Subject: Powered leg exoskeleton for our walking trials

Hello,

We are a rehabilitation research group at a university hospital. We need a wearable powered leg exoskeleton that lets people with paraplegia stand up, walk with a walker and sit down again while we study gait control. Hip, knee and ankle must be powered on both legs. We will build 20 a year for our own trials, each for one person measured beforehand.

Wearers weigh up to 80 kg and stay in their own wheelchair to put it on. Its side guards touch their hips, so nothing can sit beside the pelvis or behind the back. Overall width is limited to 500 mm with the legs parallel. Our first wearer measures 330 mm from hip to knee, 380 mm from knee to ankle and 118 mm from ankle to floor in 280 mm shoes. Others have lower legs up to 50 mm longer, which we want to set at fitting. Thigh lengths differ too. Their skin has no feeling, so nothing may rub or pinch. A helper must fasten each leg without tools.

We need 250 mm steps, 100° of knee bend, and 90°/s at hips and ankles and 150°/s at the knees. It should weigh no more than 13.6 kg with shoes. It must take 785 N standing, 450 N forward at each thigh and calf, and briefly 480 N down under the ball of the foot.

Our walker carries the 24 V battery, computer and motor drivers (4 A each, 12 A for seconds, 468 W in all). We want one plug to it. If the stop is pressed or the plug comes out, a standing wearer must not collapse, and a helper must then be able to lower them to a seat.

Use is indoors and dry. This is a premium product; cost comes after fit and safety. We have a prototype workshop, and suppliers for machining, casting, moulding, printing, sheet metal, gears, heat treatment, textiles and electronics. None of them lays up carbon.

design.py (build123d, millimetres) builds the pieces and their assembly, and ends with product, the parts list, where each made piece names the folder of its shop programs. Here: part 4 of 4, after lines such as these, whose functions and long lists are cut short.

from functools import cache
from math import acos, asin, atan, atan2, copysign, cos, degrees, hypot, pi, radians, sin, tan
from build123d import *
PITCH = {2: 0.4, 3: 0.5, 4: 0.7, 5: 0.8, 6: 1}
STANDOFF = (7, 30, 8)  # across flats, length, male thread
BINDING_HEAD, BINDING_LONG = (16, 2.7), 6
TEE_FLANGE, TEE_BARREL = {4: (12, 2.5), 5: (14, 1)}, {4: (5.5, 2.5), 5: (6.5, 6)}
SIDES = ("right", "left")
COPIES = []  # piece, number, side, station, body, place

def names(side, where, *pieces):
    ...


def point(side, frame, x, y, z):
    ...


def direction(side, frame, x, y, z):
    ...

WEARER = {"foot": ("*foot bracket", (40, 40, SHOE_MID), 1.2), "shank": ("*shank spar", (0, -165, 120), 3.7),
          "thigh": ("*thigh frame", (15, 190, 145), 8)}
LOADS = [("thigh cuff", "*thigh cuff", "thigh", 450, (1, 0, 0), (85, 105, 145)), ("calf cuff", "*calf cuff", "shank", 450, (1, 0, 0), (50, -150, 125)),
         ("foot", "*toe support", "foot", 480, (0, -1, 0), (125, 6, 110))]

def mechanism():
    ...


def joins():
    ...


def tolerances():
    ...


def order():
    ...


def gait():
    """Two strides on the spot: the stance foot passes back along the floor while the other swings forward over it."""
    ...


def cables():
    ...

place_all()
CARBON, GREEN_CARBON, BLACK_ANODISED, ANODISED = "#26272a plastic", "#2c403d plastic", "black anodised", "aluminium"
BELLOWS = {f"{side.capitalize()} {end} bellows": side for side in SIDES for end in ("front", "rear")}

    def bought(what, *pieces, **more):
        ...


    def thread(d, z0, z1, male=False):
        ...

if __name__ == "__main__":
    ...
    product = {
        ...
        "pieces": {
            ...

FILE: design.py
            **bought("shim ring DIN 988 17 x 24 x 0.3", "Shim", material="steel", finish="steel", grams=0.5),
            **bought("ring magnet 30 x 24 x 4, magnetised across", "Ring magnet", material="neodymium", finish="nickel", grams=8),
            **bought("absolute magnetic arc scale, self-adhesive", "Arc scale", material="ferrite", finish="#4a3b32 plastic", grams=4),
            **bought("absolute magnetic read head, SSI, 5 V", "Read head", material="PBT-GF30", finish="black plastic", grams=5),
            **bought("circular hybrid cable plug, 18 power contacts size 16 of 13 A and 39 signal contacts size 22, keyed bayonet, with boot",
                     "Tether plug", material="PA6-GF30", finish="black plastic", grams=140),
            **bought("rubber-lined steel P-clip 8 mm, 10 wide, M4, black", "Cable clip", material="steel", finish="black rubber", grams=3),
            **bought("heat-shrink sleeve 12 to 4 with adhesive, 26 long", "Cable sleeve", material="LDPE", finish="black plastic", grams=0.7),
            **bought("silicone wire seal for a 6.5 mm cavity and a 2.5 mm lead", "Lead seal", material="silicone", finish="black rubber", grams=0.2),
            **bought("silicone blind seal for a 6.5 mm cavity", "Blind seal", material="silicone", finish="black rubber", grams=0.2),
            **bought("aluminium round spacer M4 x 5, plain, outside 8", "Loop spacer", material="aluminium", finish=BLACK_ANODISED, grams=0.48),
            **bought("male-female hexagon standoff M4 x 30 + 8, 7 across flats, brass", "Standoff", material="brass", finish="nickel", grams=10.7,
                     threads=[thread(4, -1.5 * PITCH[4], -STANDOFF[2], True), thread(4, STANDOFF[1], STANDOFF[1] - STANDOFF[2])]),
            **bought("binding screw M5 x 6, truss head", "Binding screw", material="steel", finish="blackened steel", grams=4,
                     threads=[thread(5, 0, -BINDING_LONG, True)]),
            **bought("binding T-nut M5", "Cuff nut", material="steel", finish="blackened steel", grams=1.8,
                     threads=[thread(5, TEE_FLANGE[5][1], -TEE_BARREL[5][1])]),
            **bought("binding T-nut M4", "Foot nut", material="steel", finish="blackened steel", grams=2.2,
                     threads=[thread(4, TEE_FLANGE[4][1], -TEE_BARREL[4][1])]),
            **bought("hardened dowel pin 4 m6 x 8, steel, ISO 8734", "Hub dowel", material="bearing steel 100Cr6", finish="steel", grams=0.8),
            **bought("ISO2338 4x16", "Dowel"),
            **bought("ISO2338 4x12", "Carriage dowel"),
            **bought("ISO2338 3x16", "Hip pinion pin"),
            **bought("ISO7089 M4", "Clip washer", finish="blackened steel"),
            **bought("ISO4762 M2x6", "Board screw"),
            **bought("ISO4762 M3x10", "Hip motor screw"),
            **bought("ISO4762 M5x12", "Rail screw"),
            **bought("ISO4762 M6x25", "Slider bolt"),
            **bought("ISO7380 M4x12", "Motor screw"),
            **bought("ISO4762 M6x20", "Case bolt", "Carriage bolt"),
            **bought("ISO7380 M3x6", "Housing screw"),
            **bought("ISO7380 M3x6", "Thigh cover screw", finish="blackened steel"),
            **bought("ISO7380 M4x8", "Shank cover screw", "Clip screw", finish="blackened steel"),
            **bought("ISO7380 M4x16", "Loop screw", "Guide screw", finish="blackened steel"),
            **bought("ISO10642 M3x8", "Plate screw"),
            **bought("ISO10642 M3x20", "Stop screw"),
            **bought("ISO10642 M3x25", "Clamp screw"),
            **bought("ISO10642 M4x8", "Toe screw"),
            **bought("ISO10642 M4x10", "Hub screw", "Latch screw", "Instep screw"),
            **bought("ISO10642 M4x14", "Support screw"),
            **bought("ISO10642 M5x12", "Pivot screw", finish="blackened steel"),
        },
        "bodies": {body: [f"{c[0]}-{c[1]}" for c in COPIES if c[4] == body] for body in dict.fromkeys(c[4] for c in COPIES)},
        "joins": joins(),
        "tolerances": tolerances(),
        **mechanism(),

        # Battery, drivers and computer ride on the walker; everything reaches them through the tether plug.
        # 24 V rail: the walker's battery feeds six four-quadrant drivers of 4 A rated and 12 A peak, each through its own 15 A fuse.
        # 5 V rail: the walker's logic supply, 0.5 A, feeds encoders, read heads and angle boards.
        # Hip, knee and ankle motors: one driver and one shielded cable each, with three phases of 0.75 mm2 and four pairs of 0.14 mm2.
        # One pair brings 5 V and one is the motor's serial encoder; the ankle's cable has a braid over its jacket.
        # Hip read head: an SSI input, by its lead, the hip motor's plug and the other two pairs.
        # Knee and ankle angle boards: sine and cosine inputs, by their leads, their motors' plugs and the third pair.
        # Knee and ankle brakes: a 24 V 0.3 A output each, by the fourth pair; they close when the current stops.
        # In the tether plug the six cables share one contact each for 5 V, its return and the brakes' return.
        # Stop button on the walker's grip: its two-channel loop is bridged in the tether plug; opened, it closes the brakes, cuts the drivers
        # and shorts the hip motors' phases. The wearer then stands as in locked leg braces, with the hips damped between their stops.
        # Release button on the walker: while it is held, a back-up battery opens the brakes with the phases shorted, and the wearer sinks to a seat.
        "cables": cables(),
        "slings": [[f"{piece}-1", "hip", f"{side} thigh"] for piece, side in BELLOWS.items()],
        # In the last degrees of a deep knee bend, the two soft straps behind it press each other aside.
        "bends": [names(side, "calf cuff", "*calf ladder") + names(side, "thigh cuff", "*thigh pad") for side in SIDES]
                 + [names(side, "thigh cuff", "*thigh pad") + names(side, "calf cuff", "Calf ratchet") for side in SIDES],
        "order": order(),
        "show": gait(),
        "balances": True,  # it walks, but the wearer keeps the balance, with both hands on the walker
        "tools": [{"on": names(side, link, piece)[0], "at": point(side, link, *centre), "payload_kg": kg} for side in SIDES
                  for link, (piece, centre, kg) in WEARER.items()],
        # A wearer of 80 kg stands on the sole supports. The cuffs pass the knee's peak torque to the leg, and the toe supports the ankle's.
        "carries": [{"on": [name for side in SIDES for name in names(side, "foot", "*heel support", "*toe support")], "newtons": 785}],
        "spec": {"grams": 13600, "volts": 24, "watts": 468,
                 "loads": [{"on": names("right", where, piece)[0], "newtons": newtons, "way": direction("right", frame, *way),
                            "at": point("right", frame, *at)} for where, piece, frame, newtons, way, at in LOADS]},
    }
